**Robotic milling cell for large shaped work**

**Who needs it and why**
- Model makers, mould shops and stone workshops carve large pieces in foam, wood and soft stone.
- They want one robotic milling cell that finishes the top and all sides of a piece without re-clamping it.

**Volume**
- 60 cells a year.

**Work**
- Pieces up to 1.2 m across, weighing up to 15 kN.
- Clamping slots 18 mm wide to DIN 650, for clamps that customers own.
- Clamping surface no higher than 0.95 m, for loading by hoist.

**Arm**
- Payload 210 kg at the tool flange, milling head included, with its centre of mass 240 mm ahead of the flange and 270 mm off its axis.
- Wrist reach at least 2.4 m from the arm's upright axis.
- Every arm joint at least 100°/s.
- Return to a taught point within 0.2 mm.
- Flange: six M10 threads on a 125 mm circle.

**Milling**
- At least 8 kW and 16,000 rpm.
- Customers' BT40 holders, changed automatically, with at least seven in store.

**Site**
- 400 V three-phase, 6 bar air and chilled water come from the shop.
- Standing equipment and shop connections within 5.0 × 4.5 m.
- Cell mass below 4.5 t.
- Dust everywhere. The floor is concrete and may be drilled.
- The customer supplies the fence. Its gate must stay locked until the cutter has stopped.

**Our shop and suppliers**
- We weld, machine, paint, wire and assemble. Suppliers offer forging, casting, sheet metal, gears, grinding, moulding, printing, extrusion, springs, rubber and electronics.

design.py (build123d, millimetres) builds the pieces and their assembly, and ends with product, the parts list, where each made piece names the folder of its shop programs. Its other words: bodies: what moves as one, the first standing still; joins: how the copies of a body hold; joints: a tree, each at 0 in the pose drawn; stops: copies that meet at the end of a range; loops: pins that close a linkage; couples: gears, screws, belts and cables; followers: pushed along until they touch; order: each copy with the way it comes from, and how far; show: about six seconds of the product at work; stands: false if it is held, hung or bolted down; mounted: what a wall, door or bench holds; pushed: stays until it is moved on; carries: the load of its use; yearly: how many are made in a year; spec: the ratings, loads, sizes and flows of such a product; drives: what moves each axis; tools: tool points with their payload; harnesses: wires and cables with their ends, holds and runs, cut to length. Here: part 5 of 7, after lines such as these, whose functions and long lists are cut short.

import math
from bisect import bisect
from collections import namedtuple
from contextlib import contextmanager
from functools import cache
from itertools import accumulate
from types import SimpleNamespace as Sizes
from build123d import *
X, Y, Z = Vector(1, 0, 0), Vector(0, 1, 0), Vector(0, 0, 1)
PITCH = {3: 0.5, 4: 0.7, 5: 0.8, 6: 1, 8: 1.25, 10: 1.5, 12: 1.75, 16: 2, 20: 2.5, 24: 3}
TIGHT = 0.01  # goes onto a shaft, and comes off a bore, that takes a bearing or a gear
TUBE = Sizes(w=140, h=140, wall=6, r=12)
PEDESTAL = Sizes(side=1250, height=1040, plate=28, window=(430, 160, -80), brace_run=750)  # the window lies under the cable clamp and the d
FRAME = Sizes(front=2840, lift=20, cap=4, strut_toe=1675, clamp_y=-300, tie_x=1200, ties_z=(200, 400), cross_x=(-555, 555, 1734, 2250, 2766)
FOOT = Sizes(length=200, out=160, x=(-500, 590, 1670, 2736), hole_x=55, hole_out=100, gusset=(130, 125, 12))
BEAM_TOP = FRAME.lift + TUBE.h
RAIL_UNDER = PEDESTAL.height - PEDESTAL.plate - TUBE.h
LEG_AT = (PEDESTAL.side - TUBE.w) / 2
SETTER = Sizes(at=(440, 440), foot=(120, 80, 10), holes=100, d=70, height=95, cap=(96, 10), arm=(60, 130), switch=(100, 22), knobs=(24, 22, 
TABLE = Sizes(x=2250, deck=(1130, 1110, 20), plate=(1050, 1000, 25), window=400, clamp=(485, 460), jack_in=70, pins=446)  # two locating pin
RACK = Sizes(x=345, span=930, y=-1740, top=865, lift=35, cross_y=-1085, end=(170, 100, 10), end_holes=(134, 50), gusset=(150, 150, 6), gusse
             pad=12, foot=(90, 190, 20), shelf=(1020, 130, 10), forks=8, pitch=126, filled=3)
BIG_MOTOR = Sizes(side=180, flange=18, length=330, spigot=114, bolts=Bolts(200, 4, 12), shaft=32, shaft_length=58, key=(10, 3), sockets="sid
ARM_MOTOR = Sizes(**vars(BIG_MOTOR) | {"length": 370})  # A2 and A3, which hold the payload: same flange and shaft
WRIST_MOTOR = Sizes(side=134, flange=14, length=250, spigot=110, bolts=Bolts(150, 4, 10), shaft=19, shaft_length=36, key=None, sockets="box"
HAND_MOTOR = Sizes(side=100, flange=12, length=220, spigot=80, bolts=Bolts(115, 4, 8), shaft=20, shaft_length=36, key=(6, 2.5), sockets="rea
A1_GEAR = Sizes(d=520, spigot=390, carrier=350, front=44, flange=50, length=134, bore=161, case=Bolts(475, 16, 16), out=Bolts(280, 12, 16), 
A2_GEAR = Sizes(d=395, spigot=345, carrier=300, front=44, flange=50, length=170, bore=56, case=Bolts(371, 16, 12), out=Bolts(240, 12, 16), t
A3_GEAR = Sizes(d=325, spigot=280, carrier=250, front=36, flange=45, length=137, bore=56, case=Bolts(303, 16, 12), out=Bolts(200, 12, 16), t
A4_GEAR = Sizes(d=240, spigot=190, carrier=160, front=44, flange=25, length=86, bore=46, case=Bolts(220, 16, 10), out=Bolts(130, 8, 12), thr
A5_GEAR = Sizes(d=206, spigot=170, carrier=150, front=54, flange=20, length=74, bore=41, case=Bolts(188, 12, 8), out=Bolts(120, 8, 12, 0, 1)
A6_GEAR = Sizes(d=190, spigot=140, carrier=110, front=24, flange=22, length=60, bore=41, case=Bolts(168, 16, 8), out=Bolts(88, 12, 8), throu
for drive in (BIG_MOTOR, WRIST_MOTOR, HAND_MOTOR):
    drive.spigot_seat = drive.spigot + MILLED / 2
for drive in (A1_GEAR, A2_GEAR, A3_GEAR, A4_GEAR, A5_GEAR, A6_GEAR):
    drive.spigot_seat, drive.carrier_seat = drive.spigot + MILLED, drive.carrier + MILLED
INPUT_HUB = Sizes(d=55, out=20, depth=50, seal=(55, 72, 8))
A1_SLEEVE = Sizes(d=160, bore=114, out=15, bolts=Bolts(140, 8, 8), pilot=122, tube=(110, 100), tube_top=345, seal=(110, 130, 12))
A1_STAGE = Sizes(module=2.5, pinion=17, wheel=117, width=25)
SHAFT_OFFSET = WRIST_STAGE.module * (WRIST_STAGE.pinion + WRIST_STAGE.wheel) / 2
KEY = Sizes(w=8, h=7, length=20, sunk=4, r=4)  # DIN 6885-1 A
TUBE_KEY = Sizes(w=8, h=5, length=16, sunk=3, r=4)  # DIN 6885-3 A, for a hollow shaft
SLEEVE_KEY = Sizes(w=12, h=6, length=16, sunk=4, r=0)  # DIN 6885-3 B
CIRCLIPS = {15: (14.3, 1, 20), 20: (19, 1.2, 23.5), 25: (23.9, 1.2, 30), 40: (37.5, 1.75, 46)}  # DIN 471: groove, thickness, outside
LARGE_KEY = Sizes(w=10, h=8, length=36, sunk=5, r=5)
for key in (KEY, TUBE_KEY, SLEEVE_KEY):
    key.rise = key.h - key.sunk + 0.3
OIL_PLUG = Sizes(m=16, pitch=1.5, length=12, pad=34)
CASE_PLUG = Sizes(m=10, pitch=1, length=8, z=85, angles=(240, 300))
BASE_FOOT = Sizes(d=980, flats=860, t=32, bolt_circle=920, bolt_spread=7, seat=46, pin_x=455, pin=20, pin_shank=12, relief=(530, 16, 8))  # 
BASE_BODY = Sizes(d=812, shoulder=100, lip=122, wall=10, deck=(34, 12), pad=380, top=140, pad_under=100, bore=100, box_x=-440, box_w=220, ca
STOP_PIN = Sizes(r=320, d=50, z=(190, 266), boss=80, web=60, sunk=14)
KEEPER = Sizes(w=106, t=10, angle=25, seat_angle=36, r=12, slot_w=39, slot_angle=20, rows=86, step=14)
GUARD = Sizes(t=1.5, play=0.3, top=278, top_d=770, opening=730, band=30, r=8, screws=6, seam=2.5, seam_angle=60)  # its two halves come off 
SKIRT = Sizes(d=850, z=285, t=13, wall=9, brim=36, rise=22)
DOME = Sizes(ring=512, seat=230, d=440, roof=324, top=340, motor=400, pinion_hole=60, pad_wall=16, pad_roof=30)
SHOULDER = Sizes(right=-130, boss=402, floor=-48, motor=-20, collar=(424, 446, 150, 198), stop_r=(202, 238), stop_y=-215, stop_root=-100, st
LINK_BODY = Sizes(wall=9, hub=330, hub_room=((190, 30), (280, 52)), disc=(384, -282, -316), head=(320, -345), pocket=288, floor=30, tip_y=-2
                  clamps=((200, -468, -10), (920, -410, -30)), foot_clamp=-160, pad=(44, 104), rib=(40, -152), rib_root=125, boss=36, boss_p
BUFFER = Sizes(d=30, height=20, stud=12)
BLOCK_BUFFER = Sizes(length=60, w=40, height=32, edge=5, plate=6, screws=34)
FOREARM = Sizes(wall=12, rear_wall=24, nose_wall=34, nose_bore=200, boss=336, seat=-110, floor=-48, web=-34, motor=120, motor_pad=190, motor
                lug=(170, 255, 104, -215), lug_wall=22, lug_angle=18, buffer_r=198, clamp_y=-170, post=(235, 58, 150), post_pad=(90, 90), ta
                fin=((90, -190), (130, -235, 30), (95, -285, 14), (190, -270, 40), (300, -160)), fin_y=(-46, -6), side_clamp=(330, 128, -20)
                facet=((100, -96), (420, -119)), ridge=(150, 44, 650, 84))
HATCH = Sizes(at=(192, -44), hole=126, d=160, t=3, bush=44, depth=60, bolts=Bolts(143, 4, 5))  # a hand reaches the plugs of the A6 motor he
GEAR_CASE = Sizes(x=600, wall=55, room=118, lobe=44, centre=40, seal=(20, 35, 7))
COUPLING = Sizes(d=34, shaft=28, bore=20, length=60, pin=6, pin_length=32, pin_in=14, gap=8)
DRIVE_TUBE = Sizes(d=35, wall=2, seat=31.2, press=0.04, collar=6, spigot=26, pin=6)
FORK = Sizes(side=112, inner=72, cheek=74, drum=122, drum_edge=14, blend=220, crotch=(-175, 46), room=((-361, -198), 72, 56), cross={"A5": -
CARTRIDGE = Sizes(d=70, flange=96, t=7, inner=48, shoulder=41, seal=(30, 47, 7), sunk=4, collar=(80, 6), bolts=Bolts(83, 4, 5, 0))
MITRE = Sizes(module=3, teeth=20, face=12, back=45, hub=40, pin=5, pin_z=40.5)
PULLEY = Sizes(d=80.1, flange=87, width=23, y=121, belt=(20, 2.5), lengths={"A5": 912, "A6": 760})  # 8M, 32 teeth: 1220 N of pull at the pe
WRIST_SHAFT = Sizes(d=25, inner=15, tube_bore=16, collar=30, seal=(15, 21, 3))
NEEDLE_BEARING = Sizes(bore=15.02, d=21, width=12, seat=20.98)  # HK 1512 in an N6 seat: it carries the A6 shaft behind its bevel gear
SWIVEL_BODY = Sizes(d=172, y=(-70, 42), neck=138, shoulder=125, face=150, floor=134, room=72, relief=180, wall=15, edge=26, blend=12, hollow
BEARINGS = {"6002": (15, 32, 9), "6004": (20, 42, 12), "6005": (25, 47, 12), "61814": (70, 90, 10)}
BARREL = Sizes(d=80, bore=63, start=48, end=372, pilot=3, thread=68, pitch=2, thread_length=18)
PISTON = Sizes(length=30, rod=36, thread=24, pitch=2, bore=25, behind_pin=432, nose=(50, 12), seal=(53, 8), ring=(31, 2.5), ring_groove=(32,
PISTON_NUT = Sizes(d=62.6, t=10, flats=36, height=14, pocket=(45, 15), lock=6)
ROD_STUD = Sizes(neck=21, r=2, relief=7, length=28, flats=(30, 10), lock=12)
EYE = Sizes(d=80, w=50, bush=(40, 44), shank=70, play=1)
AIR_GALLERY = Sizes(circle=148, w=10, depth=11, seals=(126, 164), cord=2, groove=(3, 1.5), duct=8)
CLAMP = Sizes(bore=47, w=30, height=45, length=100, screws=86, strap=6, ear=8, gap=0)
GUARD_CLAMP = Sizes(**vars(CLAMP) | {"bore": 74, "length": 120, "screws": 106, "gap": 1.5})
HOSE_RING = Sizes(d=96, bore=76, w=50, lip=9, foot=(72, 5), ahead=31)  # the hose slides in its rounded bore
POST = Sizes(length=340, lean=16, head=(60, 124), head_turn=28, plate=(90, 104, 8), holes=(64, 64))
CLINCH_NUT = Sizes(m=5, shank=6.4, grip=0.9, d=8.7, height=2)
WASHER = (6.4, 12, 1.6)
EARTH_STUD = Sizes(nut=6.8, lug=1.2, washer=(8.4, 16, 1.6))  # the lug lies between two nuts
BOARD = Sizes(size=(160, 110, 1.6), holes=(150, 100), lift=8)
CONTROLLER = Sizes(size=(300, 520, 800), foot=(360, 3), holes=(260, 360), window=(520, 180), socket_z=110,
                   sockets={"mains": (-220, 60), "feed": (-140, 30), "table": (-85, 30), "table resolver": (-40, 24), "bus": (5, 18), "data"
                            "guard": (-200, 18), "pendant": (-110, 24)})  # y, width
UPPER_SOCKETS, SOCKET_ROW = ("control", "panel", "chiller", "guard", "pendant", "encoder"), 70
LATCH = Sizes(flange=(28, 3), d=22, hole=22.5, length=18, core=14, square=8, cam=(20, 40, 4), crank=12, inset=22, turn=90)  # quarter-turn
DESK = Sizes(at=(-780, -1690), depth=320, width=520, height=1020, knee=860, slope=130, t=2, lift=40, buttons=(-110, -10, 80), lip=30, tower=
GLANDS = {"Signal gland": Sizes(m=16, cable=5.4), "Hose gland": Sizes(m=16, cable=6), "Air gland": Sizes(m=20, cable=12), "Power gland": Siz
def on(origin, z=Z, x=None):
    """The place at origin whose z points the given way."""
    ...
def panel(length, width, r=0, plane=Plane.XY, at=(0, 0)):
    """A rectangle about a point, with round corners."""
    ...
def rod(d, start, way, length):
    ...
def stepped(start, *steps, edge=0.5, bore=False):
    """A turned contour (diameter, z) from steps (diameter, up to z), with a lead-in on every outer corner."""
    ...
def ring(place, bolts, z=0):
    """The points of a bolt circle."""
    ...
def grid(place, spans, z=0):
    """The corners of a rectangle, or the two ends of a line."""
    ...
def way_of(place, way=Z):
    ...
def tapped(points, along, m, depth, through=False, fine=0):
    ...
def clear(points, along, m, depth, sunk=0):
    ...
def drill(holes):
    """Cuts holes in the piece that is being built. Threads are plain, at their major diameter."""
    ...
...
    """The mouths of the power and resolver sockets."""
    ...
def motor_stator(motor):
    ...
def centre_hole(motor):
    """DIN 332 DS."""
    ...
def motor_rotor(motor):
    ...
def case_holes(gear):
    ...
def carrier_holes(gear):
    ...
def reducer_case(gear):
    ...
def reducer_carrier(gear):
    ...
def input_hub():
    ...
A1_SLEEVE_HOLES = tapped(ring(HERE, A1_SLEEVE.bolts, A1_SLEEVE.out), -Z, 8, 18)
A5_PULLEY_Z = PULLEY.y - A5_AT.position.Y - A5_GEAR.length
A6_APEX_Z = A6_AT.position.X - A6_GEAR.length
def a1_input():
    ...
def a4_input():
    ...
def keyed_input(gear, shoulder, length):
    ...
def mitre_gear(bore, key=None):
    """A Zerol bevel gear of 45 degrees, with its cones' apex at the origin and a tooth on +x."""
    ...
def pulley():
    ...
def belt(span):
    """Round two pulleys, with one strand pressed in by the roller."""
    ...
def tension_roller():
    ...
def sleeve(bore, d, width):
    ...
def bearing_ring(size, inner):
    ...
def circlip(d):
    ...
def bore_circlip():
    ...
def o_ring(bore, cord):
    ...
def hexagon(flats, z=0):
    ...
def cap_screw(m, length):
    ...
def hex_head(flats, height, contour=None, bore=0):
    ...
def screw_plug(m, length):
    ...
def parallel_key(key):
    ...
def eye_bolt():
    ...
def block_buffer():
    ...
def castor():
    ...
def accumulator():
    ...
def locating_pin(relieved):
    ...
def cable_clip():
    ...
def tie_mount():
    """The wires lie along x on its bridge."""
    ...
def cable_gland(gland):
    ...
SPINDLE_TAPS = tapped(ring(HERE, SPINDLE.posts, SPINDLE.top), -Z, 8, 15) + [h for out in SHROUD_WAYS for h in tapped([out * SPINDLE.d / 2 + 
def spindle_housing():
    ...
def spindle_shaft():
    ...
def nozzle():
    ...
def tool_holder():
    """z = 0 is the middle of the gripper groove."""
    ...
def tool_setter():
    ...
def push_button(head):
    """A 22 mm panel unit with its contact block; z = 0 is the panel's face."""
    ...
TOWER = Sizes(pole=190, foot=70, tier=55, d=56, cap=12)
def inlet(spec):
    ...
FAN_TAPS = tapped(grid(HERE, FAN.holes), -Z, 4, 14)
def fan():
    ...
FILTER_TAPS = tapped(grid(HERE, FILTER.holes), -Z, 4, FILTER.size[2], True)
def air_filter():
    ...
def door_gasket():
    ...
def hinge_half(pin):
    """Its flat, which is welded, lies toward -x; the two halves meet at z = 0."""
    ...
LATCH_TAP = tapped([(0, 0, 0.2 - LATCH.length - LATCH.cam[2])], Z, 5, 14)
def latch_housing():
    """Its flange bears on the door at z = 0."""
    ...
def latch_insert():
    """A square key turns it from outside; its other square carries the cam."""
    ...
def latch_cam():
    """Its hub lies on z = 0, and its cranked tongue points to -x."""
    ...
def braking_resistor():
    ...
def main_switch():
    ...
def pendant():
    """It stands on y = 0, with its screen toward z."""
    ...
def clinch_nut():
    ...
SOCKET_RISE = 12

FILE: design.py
CONTROLLER_TAPS = tapped(grid(HERE, CONTROLLER.holes), Z, 8, 14)


def unit_socket(spec, name):
    """The mouth of a socket or terminal block on a unit's face."""
    end = 1 if name == "brake" else -1
    return on((end * (spec.size[0] / 2 + SOCKET_RISE), spec.sockets[name][0], spec.socket_z + SOCKET_ROW * (name in UPPER_SOCKETS)), X * end)


def footed_unit(spec):
    with BuildPart() as part:
        extrude(panel(*spec.size[:2], 4), spec.size[2])
        extrude(panel(spec.foot[0], spec.size[1], 4), spec.foot[1])
        for name, (_, width) in spec.sockets.items():
            extrude(panel(width, min(width, 20 if spec is not CONTROLLER else 50), 3, Plane(unit_socket(spec, name))), -SOCKET_RISE)
        drill(CONTROLLER_TAPS if spec is CONTROLLER else clear(grid(HERE, spec.holes), Z, 5, spec.foot[1]))
    return part.part


# ================================================================ list of pieces
PIECES, SHAPES = {}, {}
ORANGE, WHITE, BLACK, GREY, IVORY = "#e8482a paint", "#f0f0f0 paint", "#202224 paint", "#9a9c98 paint", "#e4e6de paint"
STEEL, SHEET, IRON, CAST_ALLOY, ALLOY = "mild steel S235", "steel DC01", "ductile iron", "aluminium A356", "aluminium 6061-T6"
SHAFT_STEEL, GEAR_STEEL, WELD_STEEL = "steel C45", "alloy steel 42CrMo4", "structural steel S355"


def made(material, finish, *names):
    for name in names:
        folder = name.lower().replace(" ", "_")
        PIECES[name] = {"folder": folder, "material": material, "finish": finish}
        SHAPES[name] = cache(globals()["make_" + folder])


def bought(name, what, shape, **more):
    PIECES[name] = {"bought": what, **more}
    SHAPES[name] = cache(shape)


def female(holes):
    return [{"male": False, "d": h.tap, "pitch": h.pitch, "from": list(h.at), "to": list(h.at + h.along * h.tap_depth)} for h in holes if h.tap]


def male(d, z0, z1, pitch=None):
    return [{"male": True, "d": d, "pitch": pitch or PITCH[d], "from": [0, 0, z0], "to": [0, 0, z1]}]


def nut_thread(*sizes):
    return [{**male(*sizes)[0], "male": False}]


def bought_motor(name, what, motor, grams):
    bought(f"{name} stator", what, lambda: motor_stator(motor), finish=BLACK, material="steel", grams=grams[0])
    bought(f"{name} rotor", what, lambda: motor_rotor(motor), finish="steel", material="steel", grams=grams[1], threads=female(centre_hole(motor)))


def bought_reducer(name, what, gear, input_shape, grams, finish=ORANGE, input_holes=()):
    bought(f"{name} case", what, lambda: reducer_case(gear), finish=finish, material="steel", grams=grams[0], threads=female(case_holes(gear)))
    bought(f"{name} carrier", what, lambda: reducer_carrier(gear), finish="steel", material="steel", grams=grams[1], threads=female(carrier_holes(gear)))
    bought(f"{name} input", what, input_shape, finish="steel", material="steel", grams=grams[2], threads=female(input_holes))


made(STEEL, ORANGE, "Floor beam", "Cross beam", "Table beam", "Leg", "Top rail", "Brace", "Strut", "Beam cap", "Top plate", "Foot plate", "Foot gusset", "Deck", "Table plate", "Drum", "Drum head", "Rack pad")
made("cast iron", "#d8cc9c steel", "Platter")
made(SHAFT_STEEL, "blackened steel", "Motor plate", "Table hub", "Coupling", "Rear eye", "Rod eye", "Drag stop", "Stop pin", "Piston nut")
made(SHAFT_STEEL, "steel", "Pivot cartridge")
made(WELD_STEEL, "zinc steel", "Mast post")
made(WELD_STEEL, "blackened steel", "Drive shaft", "Stop keeper")
made(STEEL, WHITE, "Tray floor", "Tray rim", "Rack rail", "Rack post", "Rack beam", "Rack tie", "Rack end", "Rack foot", "Rack gusset", "Rack shelf", "Hose post", "Post foot", "Post head", "Hose ring", "Ring foot")
made("acetal (POM)", "black plastic", "Tool fork")
made(SHEET, "blackened steel", "Fork key")
made(SHEET, ORANGE, "Hatch")
made(SHEET, IVORY, "Cabinet side", "Cabinet back", "Cabinet door", "Socket panel", "Pendant pocket", "Desk shell", "Desk floor", "Desk side", "Desk jamb", "Desk door")
made(STEEL, IVORY, "Cabinet roof", "Cabinet floor", "Trolley plate", "Fork pocket", "Unit rail")
made(IRON, ORANGE, "Base", "Column", "Link arm", "Swivel housing")
made(CAST_ALLOY, ORANGE, "Forearm", "Wrist fork", "Left cover", "Right cover")
made(CAST_ALLOY, BLACK, "Junction box", "Converter box")
made(SHEET, BLACK, "Base guard", "Spindle shroud", "Junction lid", "Converter lid")
made(STEEL, GREY, "Fork slot", "Slot plate")
made(GEAR_STEEL, "steel", "A1 wheel", "A1 pinion", "A3 shaft", "A4 pinion", "A5 pinion", "A4 wheel", "A5 wheel", "A5 tube shaft", "A6 shaft", "Cross shaft")
made(GEAR_STEEL, "blackened steel", "Tool flange", "Rear pin", "Crank pin", "Shaft end")
made(GEAR_STEEL, "chrome", "Piston rod")
made("phosphor bronze", "bronze", "Piston", "Rod guide")
made(WELD_STEEL, BLACK, "Barrel", "Cylinder head")
made(ALLOY, "aluminium", "Gear case", "Cartridge", "Bearing sleeve", "Hood spacer", "Nozzle ring", "Mast plate")
made(ALLOY, WHITE, "Clamp saddle", "Clamp cap", "Guard saddle", "Guard cap")
made("PETG", "black plastic", "Bend guard")
made(ALLOY, BLACK, "Adapter", "Bracket flange", "Bracket neck", "Spindle sleeve")
made("ABS", "black plastic", "Hood")
made("FR4", "green", "Resolver board")
made(ALLOY, ORANGE, "Conduit saddle", "Conduit cap")
made(STEEL, ORANGE, "Clamp pad")
for name, threads in {
    "Barrel": nut_thread(BARREL.thread, BARREL.start, BARREL_FLOOR + 6, BARREL.pitch), "Rear eye": male(BARREL.thread, BARREL.start, BARREL_FLOOR, BARREL.pitch),
    "Piston rod": male(PISTON.thread, -PISTON_NUT.height, PISTON.length, PISTON.pitch) + male(PISTON.thread, ROD_END, ROD_END + ROD_STUD.length, PISTON.pitch),
    "Piston nut": nut_thread(PISTON.thread, -PISTON_NUT.height, PISTON_NUT.t, PISTON.pitch) + female(PISTON_NUT_HOLES), "Rod eye": female(ROD_EYE_HOLES),
}.items():
    PIECES[name]["threads"] = threads

bought_motor("Main motor", "AC servo motor 400 V 5.5 kW, 22 Nm rated, 65 Nm peak, 5500 rpm, 12 A, with shaft seal, resolver and 24 V holding brake", BIG_MOTOR, (20500, 5500))
bought_motor("Arm motor", "AC servo motor 400 V 6 kW, 28 Nm rated, 65 Nm peak, 4600 rpm, 13 A, with shaft seal, resolver and 24 V holding brake", ARM_MOTOR, (24500, 6500))
bought_motor("Wrist motor", "AC servo motor 400 V 3 kW, 8 Nm rated, 24 Nm peak, 7000 rpm, 7 A, with splined shaft (module 1, 17 teeth), shaft seal, resolver and 24 V holding brake", WRIST_MOTOR, (9500, 2300))
bought_motor("Hand motor", "AC servo motor 400 V 2 kW, 6 Nm rated, 17 Nm peak, 6000 rpm, 5 A, with shaft seal, resolver and 24 V holding brake", HAND_MOTOR, (6200, 1500))
bought_reducer("A1 reducer", "hollow cycloidal reducer size 500C, 37.34:1, 4900 Nm, with main bearings and seals", A1_GEAR, a1_input, (80000, 68000, 6000), "steel", A1_SLEEVE_HOLES)
bought_reducer("A2 reducer", "cycloidal reducer size 700N, 267:1, 7000 Nm, with main bearings and seals", A2_GEAR, input_hub, (36000, 65000, 1000))
bought_reducer("A3 reducer", "cycloidal reducer size 500N, 252:1, 4900 Nm, with main bearings and seals", A3_GEAR, input_hub, (19000, 37000, 1000))
bought_reducer("A4 reducer", "hollow cycloidal reducer size 140C, 71:1, 1400 Nm, with main bearings, needle bush and seals", A4_GEAR, a4_input, (7500, 10000, 500))
bought_reducer("A5 reducer", "cycloidal reducer size 125N, 77:1, 1225 Nm, with main bearings, input shaft and seals", A5_GEAR, lambda: keyed_input(A5_GEAR, A5_PULLEY_Z, PULLEY.width), (4200, 8200, 600))
bought_reducer("A6 reducer", "cycloidal reducer size 80N, 153:1, 780 Nm, with main bearings, input shaft and seals", A6_GEAR,
               lambda: keyed_input(A6_GEAR, A6_APEX_Z - MITRE.back, MITRE.back - MITRE_FRONT), (4400, 3800, 1100))
for size in BEARINGS:
    listed = {"grams": 70} if size == "61814" else {}
    for ring_name in ("inner", "outer"):
        bought(f"Bearing {size} {ring_name}", "ball bearing 61814-2RS, 70 x 90 x 10" if listed else f"BEARING {size}", lambda size=size, inner=ring_name == "inner": bearing_ring(size, inner), finish="steel", **listed)
bought("Needle bearing", "drawn cup needle roller bearing HK 1512, 15 x 21 x 12", lambda: sleeve(NEEDLE_BEARING.bore, NEEDLE_BEARING.d, NEEDLE_BEARING.width),
       finish="steel", material="steel")
# The bevel gears run in oil at up to 18 m/s. Their teeth are curved and have 0.1 of backlash
bought("Mitre gear", "hardened and ground Zerol bevel gear m3, 20 teeth, 1:1, keyed bore 25", lambda: mitre_gear(WRIST_SHAFT.d - TIGHT, KEY), finish="steel", material="steel")
bought("Tube mitre gear", "hardened and ground Zerol bevel gear m3, 20 teeth, 1:1, bore 25 for a low key", lambda: mitre_gear(WRIST_SHAFT.d - TIGHT, TUBE_KEY), finish="steel", material="steel")
bought("Pinned mitre gear", "hardened and ground Zerol bevel gear m3, 20 teeth, 1:1, pinned bore 15", lambda: mitre_gear(WRIST_SHAFT.inner + 0.02), finish="steel", material="steel")
bought("Spacer ring", "support washer DIN 988, 25 x 32 x 3", lambda: sleeve(WRIST_SHAFT.d + 0.1, 32, SPACER_RING), finish="steel", material="steel")
bought("Pulley", "toothed belt pulley HTD 8M, 32 teeth, one flange, keyed bore 25", pulley, finish="steel", material="steel")
bought("Tension roller", "eccentric tension roller 60 x 23 for M8", tension_roller, finish="steel", material="steel")  # its shell turns on a needle bearing
for d, (_, t, _) in CIRCLIPS.items():
    bought(f"Circlip {d}", f"circlip DIN 471 {d} x {t}", lambda d=d: circlip(d), finish="blackened steel", material="spring steel", flexible=True)
bought("Bore circlip 47", "circlip DIN 472 47 x 1.75", bore_circlip, finish="blackened steel", material="spring steel", flexible=True)
for axis, x in FORK.cross.items():
    bought(f"{axis} belt", f"high-power toothed belt HTD {PULLEY.lengths[axis]}-8M-20", lambda span=-x: belt(span), finish="black rubber", material="rubber CR", grams=95)
for name, size in {"Input seal": INPUT_HUB.seal, "A1 seal": A1_SLEEVE.seal, "Swivel seal": (*BEARINGS["61814"][:2], 7), "Wrist seal": CARTRIDGE.seal, "Pinion seal": GEAR_CASE.seal}.items():
    bought(name, "radial shaft seal DIN 3760, {} x {} x {}".format(*size), lambda size=size: sleeve(*size), finish="black rubber", material="rubber FKM")
bought("Tube seal", "single-lip shaft sealing ring G 15 x 21 x 3", lambda: sleeve(*WRIST_SHAFT.seal), finish="black rubber", material="rubber FKM")
bought("Rod seal", "hydraulic rod seal, U-ring 36 x 46 x 8, 400 bar", lambda: sleeve(ROD_SEAL[0] - 1, ROD_SEAL[1] + 1, ROD_SEAL[2]), finish="black rubber", material="rubber NBR")
bought("Piston seal", "hydraulic piston seal set, fabric-backed U-ring with back-up ring 63 x 53 x 8, 400 bar", lambda: sleeve(PISTON.seal[0] - 0.4, BARREL.bore + 1, PISTON.seal[1]), finish="black rubber", material="rubber NBR")
bought("Wiper", "metal-cased rod wiper 36 x 44 x 4", lambda: sleeve(WIPER[0] - 0.8, *WIPER[1:]), finish="black rubber", material="rubber NBR")
bought("Breather", "sintered bronze breather filter M5", lambda: hex_head(8, 4, stepped(-5, (5, 4), (7, 9), edge=0.3)), finish="bronze", material="bronze", threads=male(5, 0, -5))
AIR_SEALS = {f"Air seal {bore}": (bore, AIR_GALLERY.cord) for bore in AIR_GALLERY.seals}
for name, size in {"Thread seal": PISTON.ring, **AIR_SEALS}.items():
    bought(name, "ORING {}x{}".format(*size), lambda size=size: o_ring(*size), finish="black rubber", material="rubber NBR")
bought("End cap", "sealing cap for a 32 bore", lambda: turned(stepped(-10, (BEARINGS["6002"][1], 0), (46, 12), edge=1), cuts=[rod(26, (0, 0, -10), Z, 8)]), finish="black rubber", material="rubber NBR")
bought("Cable bush", "rubber cable bush for a 44 hole", lambda: turned(stepped(-8, (HATCH.bush + 1, 0), (HATCH.bush + 8, 3)), stepped(-8, (HATCH.bush - 6, 3), edge=1, bore=True)),
       finish="black rubber", material="rubber NBR")
bought("Eye bush", "wrapped PTFE-lined bush 40 x 44 x 50", lambda: sleeve(*EYE.bush, EYE.w), finish="bronze", material="bronze")
bought("Accumulator", "diaphragm accumulator 0.95 l, 330 bar, with bursting disc, M16 x 1.5 with ED sealing ring", accumulator, finish=BLACK, material="steel", grams=4000, threads=male(16, 0, -12, 1.5))
bought("Pressure gauge", "pressure gauge 40 mm, 400 bar, M10 x 1 with ED sealing ring", lambda: hex_head(14, 8, stepped(-8, (10, 8), (40, 26))), finish="steel", material="steel", grams=70, threads=male(10, 0, -8, 1))
bought("Fill valve", "test coupling with check valve and cap, 400 bar, M10 x 1 with ED sealing ring", lambda: hex_head(14, 8, stepped(-8, (10, 8), (13, 26))), finish="zinc steel", material="steel", threads=male(10, 0, -8, 1))
bought("Oil plug", "magnetic screw plug DIN 908 M16 x 1.5 with sealing ring", lambda: screw_plug(OIL_PLUG.m, OIL_PLUG.length), finish="zinc steel", material="steel", threads=male(OIL_PLUG.m, 0, -OIL_PLUG.length, OIL_PLUG.pitch))
bought("Case plug", "taper screw plug DIN 906 M10 x 1", lambda: turned(stepped(-CASE_PLUG.length, (CASE_PLUG.m, 0)), cuts=[Solid.extrude(hexagon(5), Z * -4)]), finish="zinc steel", material="steel",
       threads=male(CASE_PLUG.m, 0, -CASE_PLUG.length, CASE_PLUG.pitch))
for name, form, key in (("Key 8", "1 A", KEY), ("Key 10", "1 A", LARGE_KEY), ("Low key 8", "3 A", TUBE_KEY), ("Low key 12", "3 B", SLEEVE_KEY)):
    bought(name, f"parallel key DIN 6885-{form} {key.w} x {key.h} x {key.length}", lambda key=key: parallel_key(key), finish="steel", material="steel")
for d, length in ((5, 40), (6, 32), (10, 30)):
    bought(f"Dowel {d}", f"ISO2338 {d}x{length}", lambda d=d, length=length: turned(stepped(0, (d, length), edge=0.4)))
bought("Spring pin", "coiled spring pin ISO 8750 6 x 35", lambda: turned(stepped(0, (DRIVE_TUBE.pin + 0.04, DRIVE_TUBE.d)), stepped(0, (DRIVE_TUBE.pin - 2, DRIVE_TUBE.d), edge=0)), finish="steel", material="spring steel")
for name, form in {"Round pin": "B", "Diamond pin": "C"}.items():
    bought(name, f"locating pin DIN 6321 {form} 20 x 25", lambda relieved=form == "C": locating_pin(relieved), finish="steel", material="steel")
for name, length in {"Nut lock screw": PISTON_NUT.lock, "Eye lock screw": ROD_STUD.lock}.items():
    bought(name, f"ISO4026 M6x{length}", lambda length=length: turned(stepped(-length, (6, 0)), cuts=[Solid.extrude(hexagon(3), Z * -3)]), finish="blackened steel")
bought("Tie mount", "self-adhesive cable tie mount 20 x 20", tie_mount, finish="black plastic", material="nylon", grams=1)
bought("Cable clip", "rubber-lined P-clip 18 mm for M6", cable_clip, finish="zinc steel", material="steel", grams=15)
bought("Base bolt", "ISO4017 M24x60", lambda: hex_head(36, 15, stepped(-60, (24, 0), edge=0)), finish="blackened steel")
bought("Anchor stud", "ROD M20x60", lambda: turned(stepped(-60, (20, 0), edge=0)))  # it goes on 170 deep into the floor, set in resin
bought("Anchor nut", "ISO4032 M20", lambda: hex_head(30, 18, bore=20))
bought("Nut M8", "ISO4032 M8", lambda: hex_head(13, EARTH_STUD.nut, bore=8))
bought("Nut M10", "ISO4032 M10", lambda: hex_head(16, 8.4, bore=10))
bought("Nut M12", "ISO4032 M12", lambda: hex_head(18, 10.8, bore=12))
bought("Clinch nut", "CLINCH M5", clinch_nut)  # the sheet flows into an undercut of its shank
bought("Washer", "ISO7089 M6", lambda: sleeve(*WASHER))
bought("Washer M8", "ISO7089 M8", lambda: sleeve(*EARTH_STUD.washer))
bought("Fan", "axial fan 24 V 11 W, 220 m3/h, with threaded inserts", fan, finish="black plastic", material="PBT-GF30 V0", grams=230, threads=female(FAN_TAPS))
bought("Air filter", "inlet filter 440 x 120, G3 mat in a frame with threaded inserts", air_filter, finish="light grey plastic", material="ABS V0", grams=180, threads=female(FILTER_TAPS))
bought("Door gasket", "self-adhesive EPDM foam tape 24 x 3, 2.8 m", door_gasket, finish="black rubber", material="foam", grams=30)
for half in ("pin", "socket"):
    bought("Hinge " + half, f"weld-on lift-off hinge 80 x 10, {half} half", lambda pin=half == "pin": hinge_half(pin), finish=IVORY, material="steel")
bought("Eye bolt", "eye bolt DIN 580 M12", eye_bolt, finish="zinc steel", material="steel", threads=male(12, 0, -20.5))
bought("Buffer", "rubber stop buffer 30 x 20 with M8 stud", lambda: turned(stepped(-BUFFER.stud, (8, 0), (BUFFER.d, BUFFER.height), edge=1)), finish="black rubber", material="rubber NR", grams=30, threads=male(8, 0, -BUFFER.stud))
bought("Block buffer", "polyurethane stop buffer 60 x 40 x 32, 92 Shore A, bonded to a 6 mm steel plate with two holes for M6", block_buffer, finish="black rubber", material="TPU", grams=175)
bought("Castor", "swivel castor 75 mm with brake, 100 kg, M10 stem", castor, finish="#a8a490 plastic", material="steel", grams=450, threads=male(10, 0, 16))
bought("Levelling foot", "levelling foot 50 mm, M10", lambda: turned([(50, -DESK.lift), (50, 10 - DESK.lift), (20, -12), (20, 0), (10, 0), (10, 16)]), finish="black plastic", material="steel", grams=90, threads=male(10, 0, 16))
bought("Board spacer", "nylon spacer 3.2 x 6 x 8", lambda: sleeve(3.2, 6, BOARD.lift), finish="white plastic", material="PA6")
for name, gland in GLANDS.items():
    bought(name, f"cable gland M{gland.m} x 1.5", lambda gland=gland: cable_gland(gland), finish="black plastic", material="PA6", threads=male(gland.m, 0, -12, 1.5))
    bought(name + " nut", f"lock nut M{gland.m} x 1.5", lambda m=gland.m: hex_head(m + 6, 5, bore=m), finish="black plastic", material="PA6", threads=nut_thread(gland.m, 0, 5, 1.5))
SPINDLE_NAME = "water-cooled tool-changing motor spindle 400 V 9 kW, 12 Nm, 18000 rpm, 18 A, BT40, with a sine encoder with index mark and an air duct to its flange"
bought("Spindle housing", SPINDLE_NAME, spindle_housing, finish="stainless steel", material="steel", grams=31000, threads=female(SPINDLE_TAPS))
bought("Spindle shaft", SPINDLE_NAME, spindle_shaft, finish="steel", material="steel", grams=10000)
bought("Nozzle", "jointed coolant hose with nozzle, 95 long, M10", nozzle, finish="#2440b8 plastic", material="acetal (POM)", grams=20, threads=male(10, 0, -9))
bought("Tool holder", "preset tool: collet chuck BT40 ER32 with pull stud and 12 mm ball-nose cutter", tool_holder, finish="steel", material="steel", grams=1300)
bought("Tool setter", "tool length setter 24 V", tool_setter, finish=BLACK, material="aluminium", grams=1900)
PANEL_THREAD = male(BUTTON_HOLE - 0.3, 0, -20, 1)
bought("Stop button", "emergency stop button 22 mm, two NC contacts, 24 V 3 A", lambda: push_button(((30, 16), (42, 32))), finish="#d82020 plastic", material="PA6", grams=70, threads=PANEL_THREAD)
bought("Push button", "push button 22 mm, one NO contact, 24 V 3 A", lambda: push_button(((30, 8), (23, 13))), finish="#7a5a20 plastic", material="PA6", grams=40, threads=PANEL_THREAD)
bought("Panel nut", "ring nut M22 x 1", lambda: hex_head(27, 6, bore=BUTTON_HOLE - 0.3), finish="black plastic", material="PA6", threads=nut_thread(BUTTON_HOLE - 0.3, 0, 6, 1))
TOWER_NAME = "LED signal tower 24 V 3 W, three tiers on a pole"
bought("Tower pole", TOWER_NAME, lambda: push_button(((40, 8), (18, TOWER.pole), (TOWER.d, TOWER.pole + TOWER.foot))), finish="white plastic", material="PC", grams=260, threads=PANEL_THREAD)
TOWER_TIERS = {"Green tier": "#1c5a34 plastic", "Amber tier": "#b8502c plastic", "Red tier": "#7c1820 plastic"}
for name, finish in TOWER_TIERS.items():
    bought(name, TOWER_NAME, lambda: turned(stepped(0, (TOWER.d, TOWER.tier), edge=1.5)), finish=finish, material="PC", grams=60)
bought("Tower cap", TOWER_NAME, lambda: turned(stepped(0, (TOWER.d, TOWER.cap), edge=1.5)), finish="white plastic", material="PC", grams=15)
bought("Motor inlet", "heavy-duty panel connector, 36 contacts, 630 V 16 A", lambda: inlet(MOTOR_INLET), finish="aluminium", material="aluminium", grams=260)
bought("Data inlet", "M17 panel connector, 8 contacts", lambda: inlet(DATA_INLET), finish="nickel", material="zinc", grams=45)
CONTROLLER_NAME = ("robot controller 400 V 13.5 kVA, IP54, with its own fans and heat exchanger: seven servo drives (13 A for A2 and A3), brake outputs, motion and safety boards, "
                   "lockable main switch, fuses, 24 V outputs fused at 2 A each")
bought("Controller", CONTROLLER_NAME, lambda: footed_unit(CONTROLLER), finish="dark grey paint", material="steel", grams=65000, threads=female(CONTROLLER_TAPS))
LATCH_NAME = "quarter-turn latch M22 x 18, 8 mm square insert, with detent and 90 degree stop"
bought("Latch housing", LATCH_NAME, latch_housing, finish="chrome", material="zinc", grams=35, threads=male(LATCH.d, 0, -LATCH.length, 1.5))
bought("Latch insert", LATCH_NAME, latch_insert, finish="chrome", material="zinc", grams=15, threads=female(LATCH_TAP))
bought("Latch nut", "thin nut M22 x 1.5", lambda: hex_head(27, 5, bore=LATCH.d), finish="zinc steel", material="steel", threads=nut_thread(LATCH.d, 0, 5, 1.5))
bought("Latch cam", "cranked cam 40 x 12 for a quarter-turn latch", latch_cam, finish="zinc steel", material="steel")
bought("Main switch", CONTROLLER_NAME, main_switch, finish="#d82020 plastic", material="PA6", grams=150)
bought("Pendant", "teach pendant 24 V with emergency stop, three-position enabling switch, mode key and its cable", pendant, finish="dark grey plastic", material="PC-ABS V0", grams=1100)
bought("Inverter", "spindle inverter 400 V 11 kW with encoder input, oriented stop, braking chopper and safe stop 1", lambda: footed_unit(INVERTER), finish="dark grey plastic", material="PC-ABS V0", grams=6500)
bought("Braking resistor", "aluminium-housed braking resistor 56 ohm, 20 kJ a stop, with leads", braking_resistor, finish="aluminium", material="aluminium", grams=950)
bought("IO unit", "valve terminal 24 V with safe fieldbus inputs and outputs and two 3/2 air valves, 10 bar", lambda: footed_unit(IO_UNIT), finish="light grey plastic", material="PC-ABS V0", grams=2400)


# ================================================================ assembly, in the order of the work
PLACES, BODIES, JOINS, ORDER = {name: [] for name in PIECES}, {"frame": []}, [], []
BENCHES = [ORDER]


def copy_of(piece, place, body):
    PLACES[piece].append(place)
    name = f"{piece}-{len(PLACES[piece])}"
    BODIES.setdefault(body, []).append(name)
    return name


def step(names, way, travel, **more):
    BENCHES[-1].append({"put": list(names), **(more or {"from": list(way), "travel": travel})})


def put(piece, place, body, way=Z, travel=200, weld=(), press=None, **more):
    """One copy, brought in from the given way in its own frame."""
    name = copy_of(piece, place, body)
    step([name], way_of(place, way), travel, **more)
    JOINS.extend([name, other, "weld"] for other in weld)  # MIG welds
    if press:
        JOINS.append([name, press, "press"])
    return name


@contextmanager
def aside(name, way, travel, **more):
    """What is put together on a bench, and then comes in as one."""
    BENCHES.append([])
    yield
    steps = BENCHES.pop()
    BENCHES[-1].append({"group": name, "steps": steps})
    step(["@" + name], way, travel, **more)


def screws(m, length, points, out, body, lift=0, then=None, painted=False):
    """Socket cap screws of class 12.9, set with thread locker, whose heads bear at points and face out; in a tight place they come from the side, by the move then. Those of the wrist are painted over with it."""
    piece = f"{'Painted screw' if painted else 'Screw'} M{m}x{length}"
    if piece not in PIECES:
        bought(piece, f"ISO4762 M{m}x{length}", lambda: cap_screw(m, length), finish=ORANGE if painted else "blackened steel")
        PLACES[piece] = []
    names = [copy_of(piece, on(p, out), body) for p in points]
    for name in names:
        step([name], out, lift or length + 2, **({"path": [list(out * (lift or length + 2)), list(then)]} if then else {}))
    return names


def bolt_ring(place, bolts, z, length, body, side=1, painted=False):
    return screws(bolts.m, length, ring(place, bolts, z), way_of(place) * side, body, painted=painted)


def bolt_grid(place, spans, z, m, length, body, **way):
    return screws(m, length, grid(place, spans, z), way_of(place), body, **way)


def washered(length, points, out, body):
    """M6 screws that bear on plastic."""
    step([copy_of("Washer", on(p, out), body) for p in points], out, 20)
    screws(6, length, [p + out * WASHER[2] for p in points], out, body)


def clinch(sheet, place, holes):
    for h in holes:
        if h.d == CLINCH_NUT.shank:
            put("Clinch nut", place * on(h.at + h.along * h.depth, h.along), "frame", travel=20, press=sheet)
    return sheet


def back_of(place, gear):
    return place * on((0, 0, -gear.length), -Z, X)


def put_reducer(name, gear, place, bodies, way, input_turn=0):
    places = (place, place, back_of(place, gear) * Rot(0, 0, input_turn))
    names = [copy_of(f"{name} {part}", at, body) for part, at, body in zip(("case", "carrier", "input"), places, bodies)]
    step(names, way_of(place, way), 2 * gear.length)
    return Sizes(case=names[0], carrier=names[1], input=names[2])


def put_motor(name, motor, place, body, rotor, screw_length, turn=0):
    names = [copy_of(f"{name} stator", place, body), copy_of(f"{name} rotor", place * Rot(0, 0, turn), rotor)]
    step(names, -way_of(place), 2 * motor.shaft_length)
    if screw_length:
        bolt_ring(place, motor.bolts, -motor.flange, screw_length, body, -1)
    SOCKETS[names[0]] = [place * mouth for mouth in motor_sockets(motor)]
    return names


def put_bearing(size, place, outer_body, inner_body, housing, way=Z):
    outer, inner = copy_of(f"Bearing {size} outer", place, outer_body), copy_of(f"Bearing {size} inner", place, inner_body)
    step([outer, inner], way_of(place, way), 90)
    JOINS.append([outer, housing, "press"])
    return inner


def put_key(place, d, z, body, piece="Key 8"):
    return put(piece, place * Pos(d / 2, 0, z), body, X, 10)


def put_clip(d, place, body, shaft, travel=10, **more):
    JOINS.append([put(f"Circlip {d}", place, body, travel=travel, **more), shaft, "snap"])


def put_plugs(frame, places, body):
    for place in places:
        put("Oil plug", frame * place, body, travel=20)


def put_block_buffer(place, body):
    name = put("Block buffer", place, body, travel=15)
    bolt_grid(place, (BLOCK_BUFFER.screws, 0), BLOCK_BUFFER.plate, 6, 16, body, lift=BLOCK_BUFFER.height + 12)
    return name


def put_earth_stud(name, place, t, body="frame", **way):
    """A screw through a sheet whose face lies at place. One nut holds it; the second clamps the lug."""
    stud, = screws(8, 25, [(place * Pos(0, 0, -t)).position], -way_of(place), body)
    EARTH_STUDS[name] = Sizes(stud=stud, nut=put("Nut M8", place, body, travel=30, **way), place=place * Pos(0, 0, EARTH_STUD.nut))
    over_lug = EARTH_STUDS[name].place * Pos(0, 0, EARTH_STUD.lug)
    put("Washer M8", over_lug, body, travel=30, **way)
    put("Nut M8", over_lug * Pos(0, 0, EARTH_STUD.washer[2]), body, travel=30, **way)


def put_pulley(place, body, shaft, flange_out):
    """The second pulley of a belt has its flange outward, and slides into the belt."""
    at, way = (on((0, 0, PULLEY_FACE), -Z), -Z) if flange_out else (Pos(0, 0, PULLEY.y), Z)
    NAMED[body + " pulley"] = put("Pulley", place * at, body, way, press=shaft)
    put_clip(WRIST_SHAFT.d, place * Pos(0, 0, PULLEY_FACE), body, shaft)


CLAMPS, TIES = {}, {}

def put_clamp(name, place, body, screw_length=65, kind="Clamp"):
    saddle = put(kind + " saddle", place, body, travel=40)
    cap = put(kind + " cap", place * Pos(0, 0, CLAMP.height), body, travel=40)
    fixings = bolt_grid(place, (0, CLAMP.screws), CLAMP.height + CLAMP.ear, 6, screw_length, body)
    CLAMPS[name] = Sizes(saddle=saddle, screw=fixings[-1], place=place * Pos(0, 0, CLAMP.height))


def put_tie(name, place, body, under):
    TIES[name] = Sizes(mount=put("Tie mount", place, body, travel=30), place=place)
    JOINS.append([TIES[name].mount, under, "glue"])


def put_guard(name, place, body, hanging=False):
    """The guard curves toward the floor, whether its clamp stands or hangs."""
    centre = place * Pos(0, 0, GUARD_CLAMP.height)
    GUIDES[name] = centre * Rot(180 * hanging, 0, 0)
    put("Guard saddle", place, body, travel=40)
    put("Bend guard", GUIDES[name], body, -Z if hanging else Z, 80)
    put("Guard cap", centre, body, travel=60)
    bolt_grid(centre, (0, GUARD_CLAMP.screws), GUARD_CLAMP.ear, 6, 60, body)


def put_ring(name, place, body, screw_length):
    t = HOSE_RING.foot[1]
    GUIDES[name] = place * Pos(HOSE_RING.ahead, 0, t + HOSE_RING.d / 2)
    with aside(name + " ring", way_of(place), 40):
        put("Hose ring", GUIDES[name] * on((0, 0, 0), X), body, travel=60, weld=[put("Ring foot", place, body)])
    bolt_grid(place, (0, CLAMP.screws), t, 6, screw_length, body)


def put_gland(name, piece, place, wall, body, *nut_way):
    CLAMPS[name] = Sizes(saddle=put(piece, place, body, travel=20), place=place * on((0, 0, 12), X, Z))
    put(piece + " nut", place * on((0, 0, -wall), -Z), body, path=[list(way) for way in (way_of(place) * -14, *nut_way)])


REDUCERS, MOTORS, SOCKETS, NAMED, EARTH_STUDS, GUIDES, DOORS, LATCHES = {}, {}, {}, {}, {}, {}, {}, []
FORWARD, LEFT = way_of(CELL, X), way_of(CELL, Y)


def build_frame():
    beams = [put("Floor beam", CELL * Pos(BEAM_MIDDLE, -LEG_AT, BEAM_Z), "frame")]
    kinds = (("Cross beam", 90), ("Cross beam", 90), ("Table beam", -90), ("Cross beam", 90), ("Table beam", 90))
    crosses = [put(piece, CELL * Pos(x, 0, BEAM_Z) * Rot(0, 0, turn), "frame", weld=beams) for x, (piece, turn) in zip(FRAME.cross_x, kinds)]
    beams.append(put("Floor beam", CELL * Pos(BEAM_MIDDLE, LEG_AT, BEAM_Z) * Rot(180, 0, 0), "frame", -Z, weld=crosses))
    feet = []
    for beam, side in zip(beams, (-1, 1)):
        for x, way in ((BEAM_REAR, -X), (BEAM_REAR + BEAM_LENGTH, X)):
            put("Beam cap", CELL * on((x, side * LEG_AT, BEAM_Z), way), "frame", weld=[beam])
        for x in FOOT.x:
            feet.append(CELL * Pos(x, side * PEDESTAL.side / 2, 0) * Rot(0, 0, 90 + 90 * side))
            foot = put("Foot plate", feet[-1], "frame", -Y, weld=[beam])
            put("Foot gusset", feet[-1] * on((FOOT.gusset[2] / 2, 0, FRAME.lift), -X, -Y), "frame", X, weld=[beam, foot])
    sides = [CELL * Rot(0, 0, 90 * k) for k in range(4)]  # right, front, left, rear
    legs = [put("Leg", side * Pos(-LEG_AT, -LEG_AT, BEAM_TOP + LEG_LENGTH / 2) * Rot(0, -90, 0), "frame", X, weld=[beams[k // 2]]) for k, side in enumerate(sides)]
    braces = {k: put("Brace", sides[k] * on((0, -LEG_AT, BEAM_TOP + LEG_LENGTH / 2), -Y) * Rot(0, 0, BRACE_SLOPE), "frame", weld=[under]) for k, under in ((0, beams[0]), (2, beams[1]), (3, crosses[0]))}
    rails = []
    for k, side in enumerate(sides):
        meets = [legs[k], legs[(k + 1) % 4], *rails[-1:], *rails[:k == 3], *([braces[k]] if k in braces else [])]
        rails.append(put("Top rail", side * Pos(0, -LEG_AT, RAIL_UNDER + TUBE.h / 2), "frame", weld=meets))
    run = STRUT_RISE / math.tan(math.radians(STRUT_SLOPE))
    for beam, leg, side in zip(beams, legs[1:3], (-1, 1)):
        put("Strut", CELL * on((PEDESTAL.side / 2 + run / 2, side * LEG_AT, BEAM_TOP + STRUT_RISE / 2), -Y) * Rot(0, 0, -STRUT_SLOPE), "frame", Y, weld=[beam, leg])
    NAMED["top plate"] = put("Top plate", BASE * Pos(0, 0, -PEDESTAL.plate), "frame", weld=rails)
    NAMED["deck"] = put("Deck", CELL * Pos(TABLE.x, 0, BEAM_TOP), "frame", weld=[*beams, *crosses[2:]])
    for end in RACK_ENDS:
        put("Rack pad", CELL * end * Pos(0, 0, -RACK.pad), "frame", weld=beams[:1])
    pad = CELL * on((-PEDESTAL.side / 2, FRAME.clamp_y, BEAM_Z), -X)
    put("Clamp pad", pad, "frame", weld=crosses[:1])
    put_clamp("frame", pad * Pos(0, 0, POST.plate[2]), "frame", 60)
    put_tie("right leg", CELL * on((-PEDESTAL.side / 2, -LEG_AT, FRAME.ties_z[0]), -X, Y), "frame", legs[0])
    put_tie("left leg", CELL * on((-PEDESTAL.side / 2, LEG_AT, FRAME.ties_z[1]), -X, Z), "frame", legs[3])
    put_tie("beam", CELL * on((FRAME.tie_x, -LEG_AT, BEAM_TOP), Z, X + 2 * Y), "frame", beams[0])
    step([copy_of("Anchor stud", foot * Pos(*FOOT_ANCHOR[:2], 60), "frame") for foot in feet], Z, 200)
    step([copy_of("Anchor nut", foot * Pos(FOOT_ANCHOR), "frame") for foot in feet], Z, 60)
    screws(16, 50, [(foot * Pos(*FOOT_JACK[:2], 50)).position for foot in feet], Z, "frame")
    setter = BASE * Pos(*SETTER.at) * Rot(0, 0, -45)
    put("Tool setter", setter, "frame")
    bolt_grid(setter, (SETTER.holes, 0), SETTER.foot[2], 6, 20, "frame")


def put_locating_pins(place, apart, seat):
    for piece, side in (("Round pin", -1), ("Diamond pin", 1)):
        put(piece, place * Pos(side * apart / 2, 0, 0), "frame", press=seat)


def build_turret():
    put_locating_pins(BASE, 2 * BASE_FOOT.pin_x, NAMED["top plate"])
    with aside("turret", Z, 300):
        column = put("Column", COLUMN, "column")
        with aside("A1 gear unit", -Z, 300):
            REDUCERS["A1"] = put_reducer("A1 reducer", A1_GEAR, COLUMN * A1_AT, ("column", "frame", "A1 wheel"), -Z)
            wheel = COLUMN * Pos(0, 0, A1_WHEEL_Z) * Rot(0, 0, 90)
            put("A1 wheel", wheel, "A1 wheel")
            bolt_ring(wheel, A1_SLEEVE.bolts, A1_STAGE.width, 40, "A1 wheel")
        bolt_ring(COLUMN * A1_AT, A1_GEAR.case, -A1_GEAR.front, 80, "column")
        put("A1 seal", COLUMN * Pos(0, 0, DOME.top - A1_SLEEVE.seal[2]), "column", travel=40, press=column)
        put("Stop pin", COLUMN * Pos(-STOP_PIN.r, 0, 0), "column", -Z)
        screws(12, 80, [(COLUMN * Pos(-STOP_PIN.r, 0, STOP_PIN.z[0] + STOP_PIN.sunk)).position], -Z, "column")
        with aside("base", -Z, 200):
            put("Base", BASE, "frame")
            with aside("drag stop", Z, 100):
                put("Drag stop", BASE * DRAG_STOP_AT, "drag stop")
                NAMED["A1 buffers"] = [put_block_buffer(BASE * DRAG_STOP_AT * place, "drag stop") for place in A1_BUFFERS]
            put("Stop keeper", BASE * KEEPER_AT, "frame")
            screws(8, 25, [(BASE * KEEPER_AT * Pos(p + Z * KEEPER.t)).position for p in KEEPER_SCREWS], Z, "frame")
            put_plugs(BASE, [BASE_DRAIN], "frame")
        bolt_ring(BASE * A1_AT, A1_GEAR.out, A1_AT.position.Z - BASE_BODY.pad_under - 2, 60, "frame")
        for place in GUARD_HALVES:
            put("Base guard", BASE * place, "frame", X, SKIRT.d / 2)
        for at, out in GUARD_SCREWS:
            screws(5, 10, [(BASE * Pos(at + out * (GUARD.t + GUARD.play))).position], way_of(BASE, out), "frame")
    for p in BASE_BOLTS:
        put("Base bolt", BASE * Pos(*p, BASE_FOOT.t - 2), "frame", travel=62)
    put_clamp("base", BASE * BASE_CLAMP, "frame", kind="Conduit")
    motor_at = COLUMN * A1_MOTOR_AT
    with aside("A1 motor", Z, 150):
        MOTORS["A1"] = put_motor("Main motor", BIG_MOTOR, motor_at, "column", "A1 rotor", None, 90)
        put("A1 pinion", motor_at * Rot(0, 0, 90), "A1 rotor")
        screws(12, 65, [(motor_at * Pos(h.at + h.along * h.seat[1])).position for h in A1_PINION_HOLES], -Z, "A1 rotor")
    bolt_ring(motor_at, BIG_MOTOR.bolts, -BIG_MOTOR.flange, 35, "column", -1)
    put_plugs(COLUMN, COLUMN_PLUGS, "column")


def build_upper_arm():
    with aside("link arm", way_of(COLUMN, -Y), 300):
        put("Link arm", LINK, "link")
        REDUCERS["A2"] = put_reducer("A2 reducer", A2_GEAR, COLUMN * A2_AT, ("column", "link", "A2 rotor"), -Z, -90)
        PLACES["A2 reducer carrier"][-1] = LINK * A2_OUT
        bolt_ring(LINK * A2_OUT, A2_GEAR.out, A2_GEAR.out.m + 2 - A2_GEAR.length, 180, "link", -1)
        for place in A2_BUFFERS:
            put_block_buffer(LINK * place, "link")
    bolt_ring(COLUMN * A2_AT, A2_GEAR.case, A2_AT.position.Y - SHOULDER.motor, 140, "column", -1)
    put("Input seal", COLUMN * A2_MOTOR_AT * Pos(0, 0, A2_SEAL_DEPTH - INPUT_HUB.seal[2]), "column", -Z, press="Column-1")
    MOTORS["A2"] = put_motor("Arm motor", ARM_MOTOR, COLUMN * A2_MOTOR_AT, "column", "A2 rotor", 30)
    with aside("forearm", way_of(FORE, Y), 100):
        forearm = put("Forearm", FORE, "forearm")
        put("Input seal", FORE * on((0, FOREARM.floor, 0), Y), "forearm", -Z, press=forearm)
        REDUCERS["A3"] = put_reducer("A3 reducer", A3_GEAR, FORE * A3_AT, ("forearm", "link", "A3 rotor"), Z, 90)
        PLACES["A3 reducer carrier"][-1] = LINK * A3_OUT
        bolt_ring(FORE * A3_AT, A3_GEAR.case, -A3_GEAR.front - A3_GEAR.notch, 55, "forearm")
        put_plugs(FORE, A3_PLUGS, "forearm")
        for place in A3_BUFFERS:
            put_block_buffer(FORE * place, "forearm")
    bolt_ring(LINK * A3_OUT, A3_GEAR.out, LINK_BODY.floor - 2, 55, "link")
    elbow = FORE * A3_MOTOR_AT
    with aside("A3 shaft", -way_of(elbow), 250):
        put("A3 shaft", elbow, "A3 rotor")
        put("Key 10", elbow * Pos(BIG_MOTOR.shaft / 2, 0, A3_KEY_Z), "A3 rotor", X, 20)
    MOTORS["A3"] = put_motor("Arm motor", ARM_MOTOR, elbow, "forearm", "A3 rotor", 45)


def build_cartridge(name):
    """A cross shaft in its two bearings, with a mitre gear on its inner end."""
    place = WRIST * CARTRIDGE_PLACES[name]
    turning = place * Rot(0, 0, 180 / MITRE.teeth)
    with aside(name + " cartridge", way_of(place), 130):
        housing = put("Pivot cartridge" if name == "A6 pivot" else "Cartridge", place, "wrist")
        rings = [put_bearing("6005", place * Pos(0, 0, z), "wrist", name, housing, way) for z, way in zip(CARTRIDGE_BEARINGS, (-Z, Z))]
        shaft = put("Cross shaft", turning, name)
        JOINS.extend([inner, shaft, "press"] for inner in rings)
        put("Wrist seal", place * Pos(0, 0, SEAL_TRACK + 1), "wrist", press=housing)
        put("Spacer ring", turning * Pos(0, 0, MITRE.back), name, -Z)
        for z in CROSS_SHAFT_KEYS:
            put_key(turning, WRIST_SHAFT.d, z, name)
        NAMED[name + " gear"] = put("Mitre gear", turning, name, -Z, press=shaft)
        put_clip(WRIST_SHAFT.d, turning * on((0, 0, MITRE_FRONT), -Z), name, shaft)
    bolt_ring(place, CARTRIDGE.bolts, CARTRIDGE_END - CARTRIDGE.sunk, 12, "wrist")
    return turning, name, shaft


def build_swivel():
    with aside("swivel", way_of(WRIST, X), 250):
        housing = put("Swivel housing", SWIVEL, "swivel")
        seat = SWIVEL * on((0, SWIVEL_BODY.y[0] + SWIVEL_SEAT, 0), -Y)
        NAMED["swivel bearing"] = put_bearing("61814", seat, "swivel", "wrist", housing)
        put("Swivel seal", seat * Pos(0, 0, BEARINGS["61814"][2] + 1), "swivel", press=housing)
        with aside("A6 gear unit", way_of(SWIVEL, X), 200):
            unit = REDUCERS["A6"] = put_reducer("A6 reducer", A6_GEAR, SWIVEL * A6_AT, ("swivel", "hand", "A6 input"), Z)
            put_key(SWIVEL * on((0, 0, 0), X, Z), WRIST_SHAFT.d, MITRE_KEY, "A6 input")
            NAMED["A6 input gear"] = put("Mitre gear", SWIVEL * on((0, 0, 0), X, Z), "A6 input", -Z, press=unit.input)
            put_clip(WRIST_SHAFT.d, SWIVEL * on((MITRE_FRONT, 0, 0), -X), "A6 input", unit.input)
        bolt_ring(SWIVEL * A6_AT, A6_GEAR.case, -A6_GEAR.front - A6_GEAR.notch, 25, "swivel", painted=True)
        put_plugs(SWIVEL, SWIVEL_PLUGS, "swivel")
        put("Tool flange", FLANGE, "hand")
        bolt_ring(FLANGE, A6_GEAR.out, -9, 25, "hand")


def pin_coupling(place, body, hub):
    put("Dowel 6", place * on((0, -COUPLING.pin_length / 2, 0), Y), body, travel=40, press=hub)


def build_gear_case(axis_at):
    with aside("gear case", -way_of(axis_at), 200):
        housing = put("Gear case", axis_at, "forearm")
        for axis, side in SHAFT_SIDE.items():
            line, body = axis_at * Pos(side * SHAFT_OFFSET, 0, 0), axis + " rotor"
            put("Pinion seal", line * Pos(0, 0, (GEAR_CASE.wall - GEAR_CASE.seal[2]) / 2), "forearm", -Z, press=housing)
            rings = [put_bearing("6004", line * Pos(0, 0, z), "forearm", body, housing, way) for z, way in ((0, -Z), (GEAR_CASE.wall - BEARINGS["6004"][2], Z))]
            pinion = put(axis + " pinion", line, body)
            JOINS.extend([inner, pinion, "press"] for inner in rings)
            put_clip(PINION_JOURNAL, line * on((0, 0, 0), -Z), body, pinion, 40)
        for place in CASE_PLUGS:
            put("Case plug", axis_at * place * Pos(0, 0, -1), "forearm", travel=20)


def build_drive_shaft(axis):
    """It goes in through the forearm's tail; the cone of its front end finds the pinion."""
    line, body = FORE * GEAR_CASE_AT * Pos(SHAFT_SIDE[axis] * SHAFT_OFFSET, 0, 0), axis + " rotor"
    with aside(axis + " drive shaft", -way_of(line), GEAR_CASE.x - FOREARM_TAIL):
        tube = put("Drive shaft", line * SHAFT_ENDS[0] * Pos(0, 0, DRIVE_TUBE.collar), body)
        for place in SHAFT_ENDS:
            end = put("Shaft end", line * place, body, -Z, press=tube)
            put("Spring pin", line * place * on((0, -DRIVE_TUBE.d / 2, SHAFT_PIN_Z), Y), body, travel=40, press=end)


def build_tube_shaft(axis_at):
    """The A5 tube with its bearings, seals and bevel gear goes into the fork as one."""
    with aside("A5 tube cartridge", -way_of(axis_at), 100):
        housing = put("Bearing sleeve", WRIST * A4_OUT, "wrist")
        inner = put_bearing("6005", WRIST * A4_OUT * Pos(0, 0, TUBE_BEARING_Z), "wrist", "A5 tube", housing)
        JOINS.append([put("Bore circlip 47", WRIST * A4_OUT * Pos(0, 0, BORE_CIRCLIP_Z), "wrist", travel=10), housing, "snap"])
        tube = put("A5 tube shaft", axis_at, "A5 tube", -Z, press=inner)
        put("Wrist seal", WRIST * A4_OUT * Pos(0, 0, 1), "wrist", -Z, press=housing)
        for k in (2, 1):
            put("Spacer ring", WRIST * on((FORK.cross["A5"] - MITRE.back - k * SPACER_RING, 0, 0), X), "A5 tube")
        put_key(axis_at, WRIST_SHAFT.d, A5_TUBE_KEYS[1], "A5 tube", "Low key 8")
        NAMED["A5 tube gear"] = put("Tube mitre gear", WRIST * on((FORK.cross["A5"], 0, 0), -X, Z), "A5 tube", -Z, press=tube)
        put_clip(WRIST_SHAFT.d, axis_at * Pos(0, 0, TUBE_FRONT), "A5 tube", tube)
        put("Tube seal", axis_at * Pos(0, 0, TUBE_SEAL_Z), "A5 tube", press=tube)
        put("Needle bearing", axis_at * Pos(0, 0, NEEDLE_BEARING_Z), "A5 tube", press=tube)
    return tube
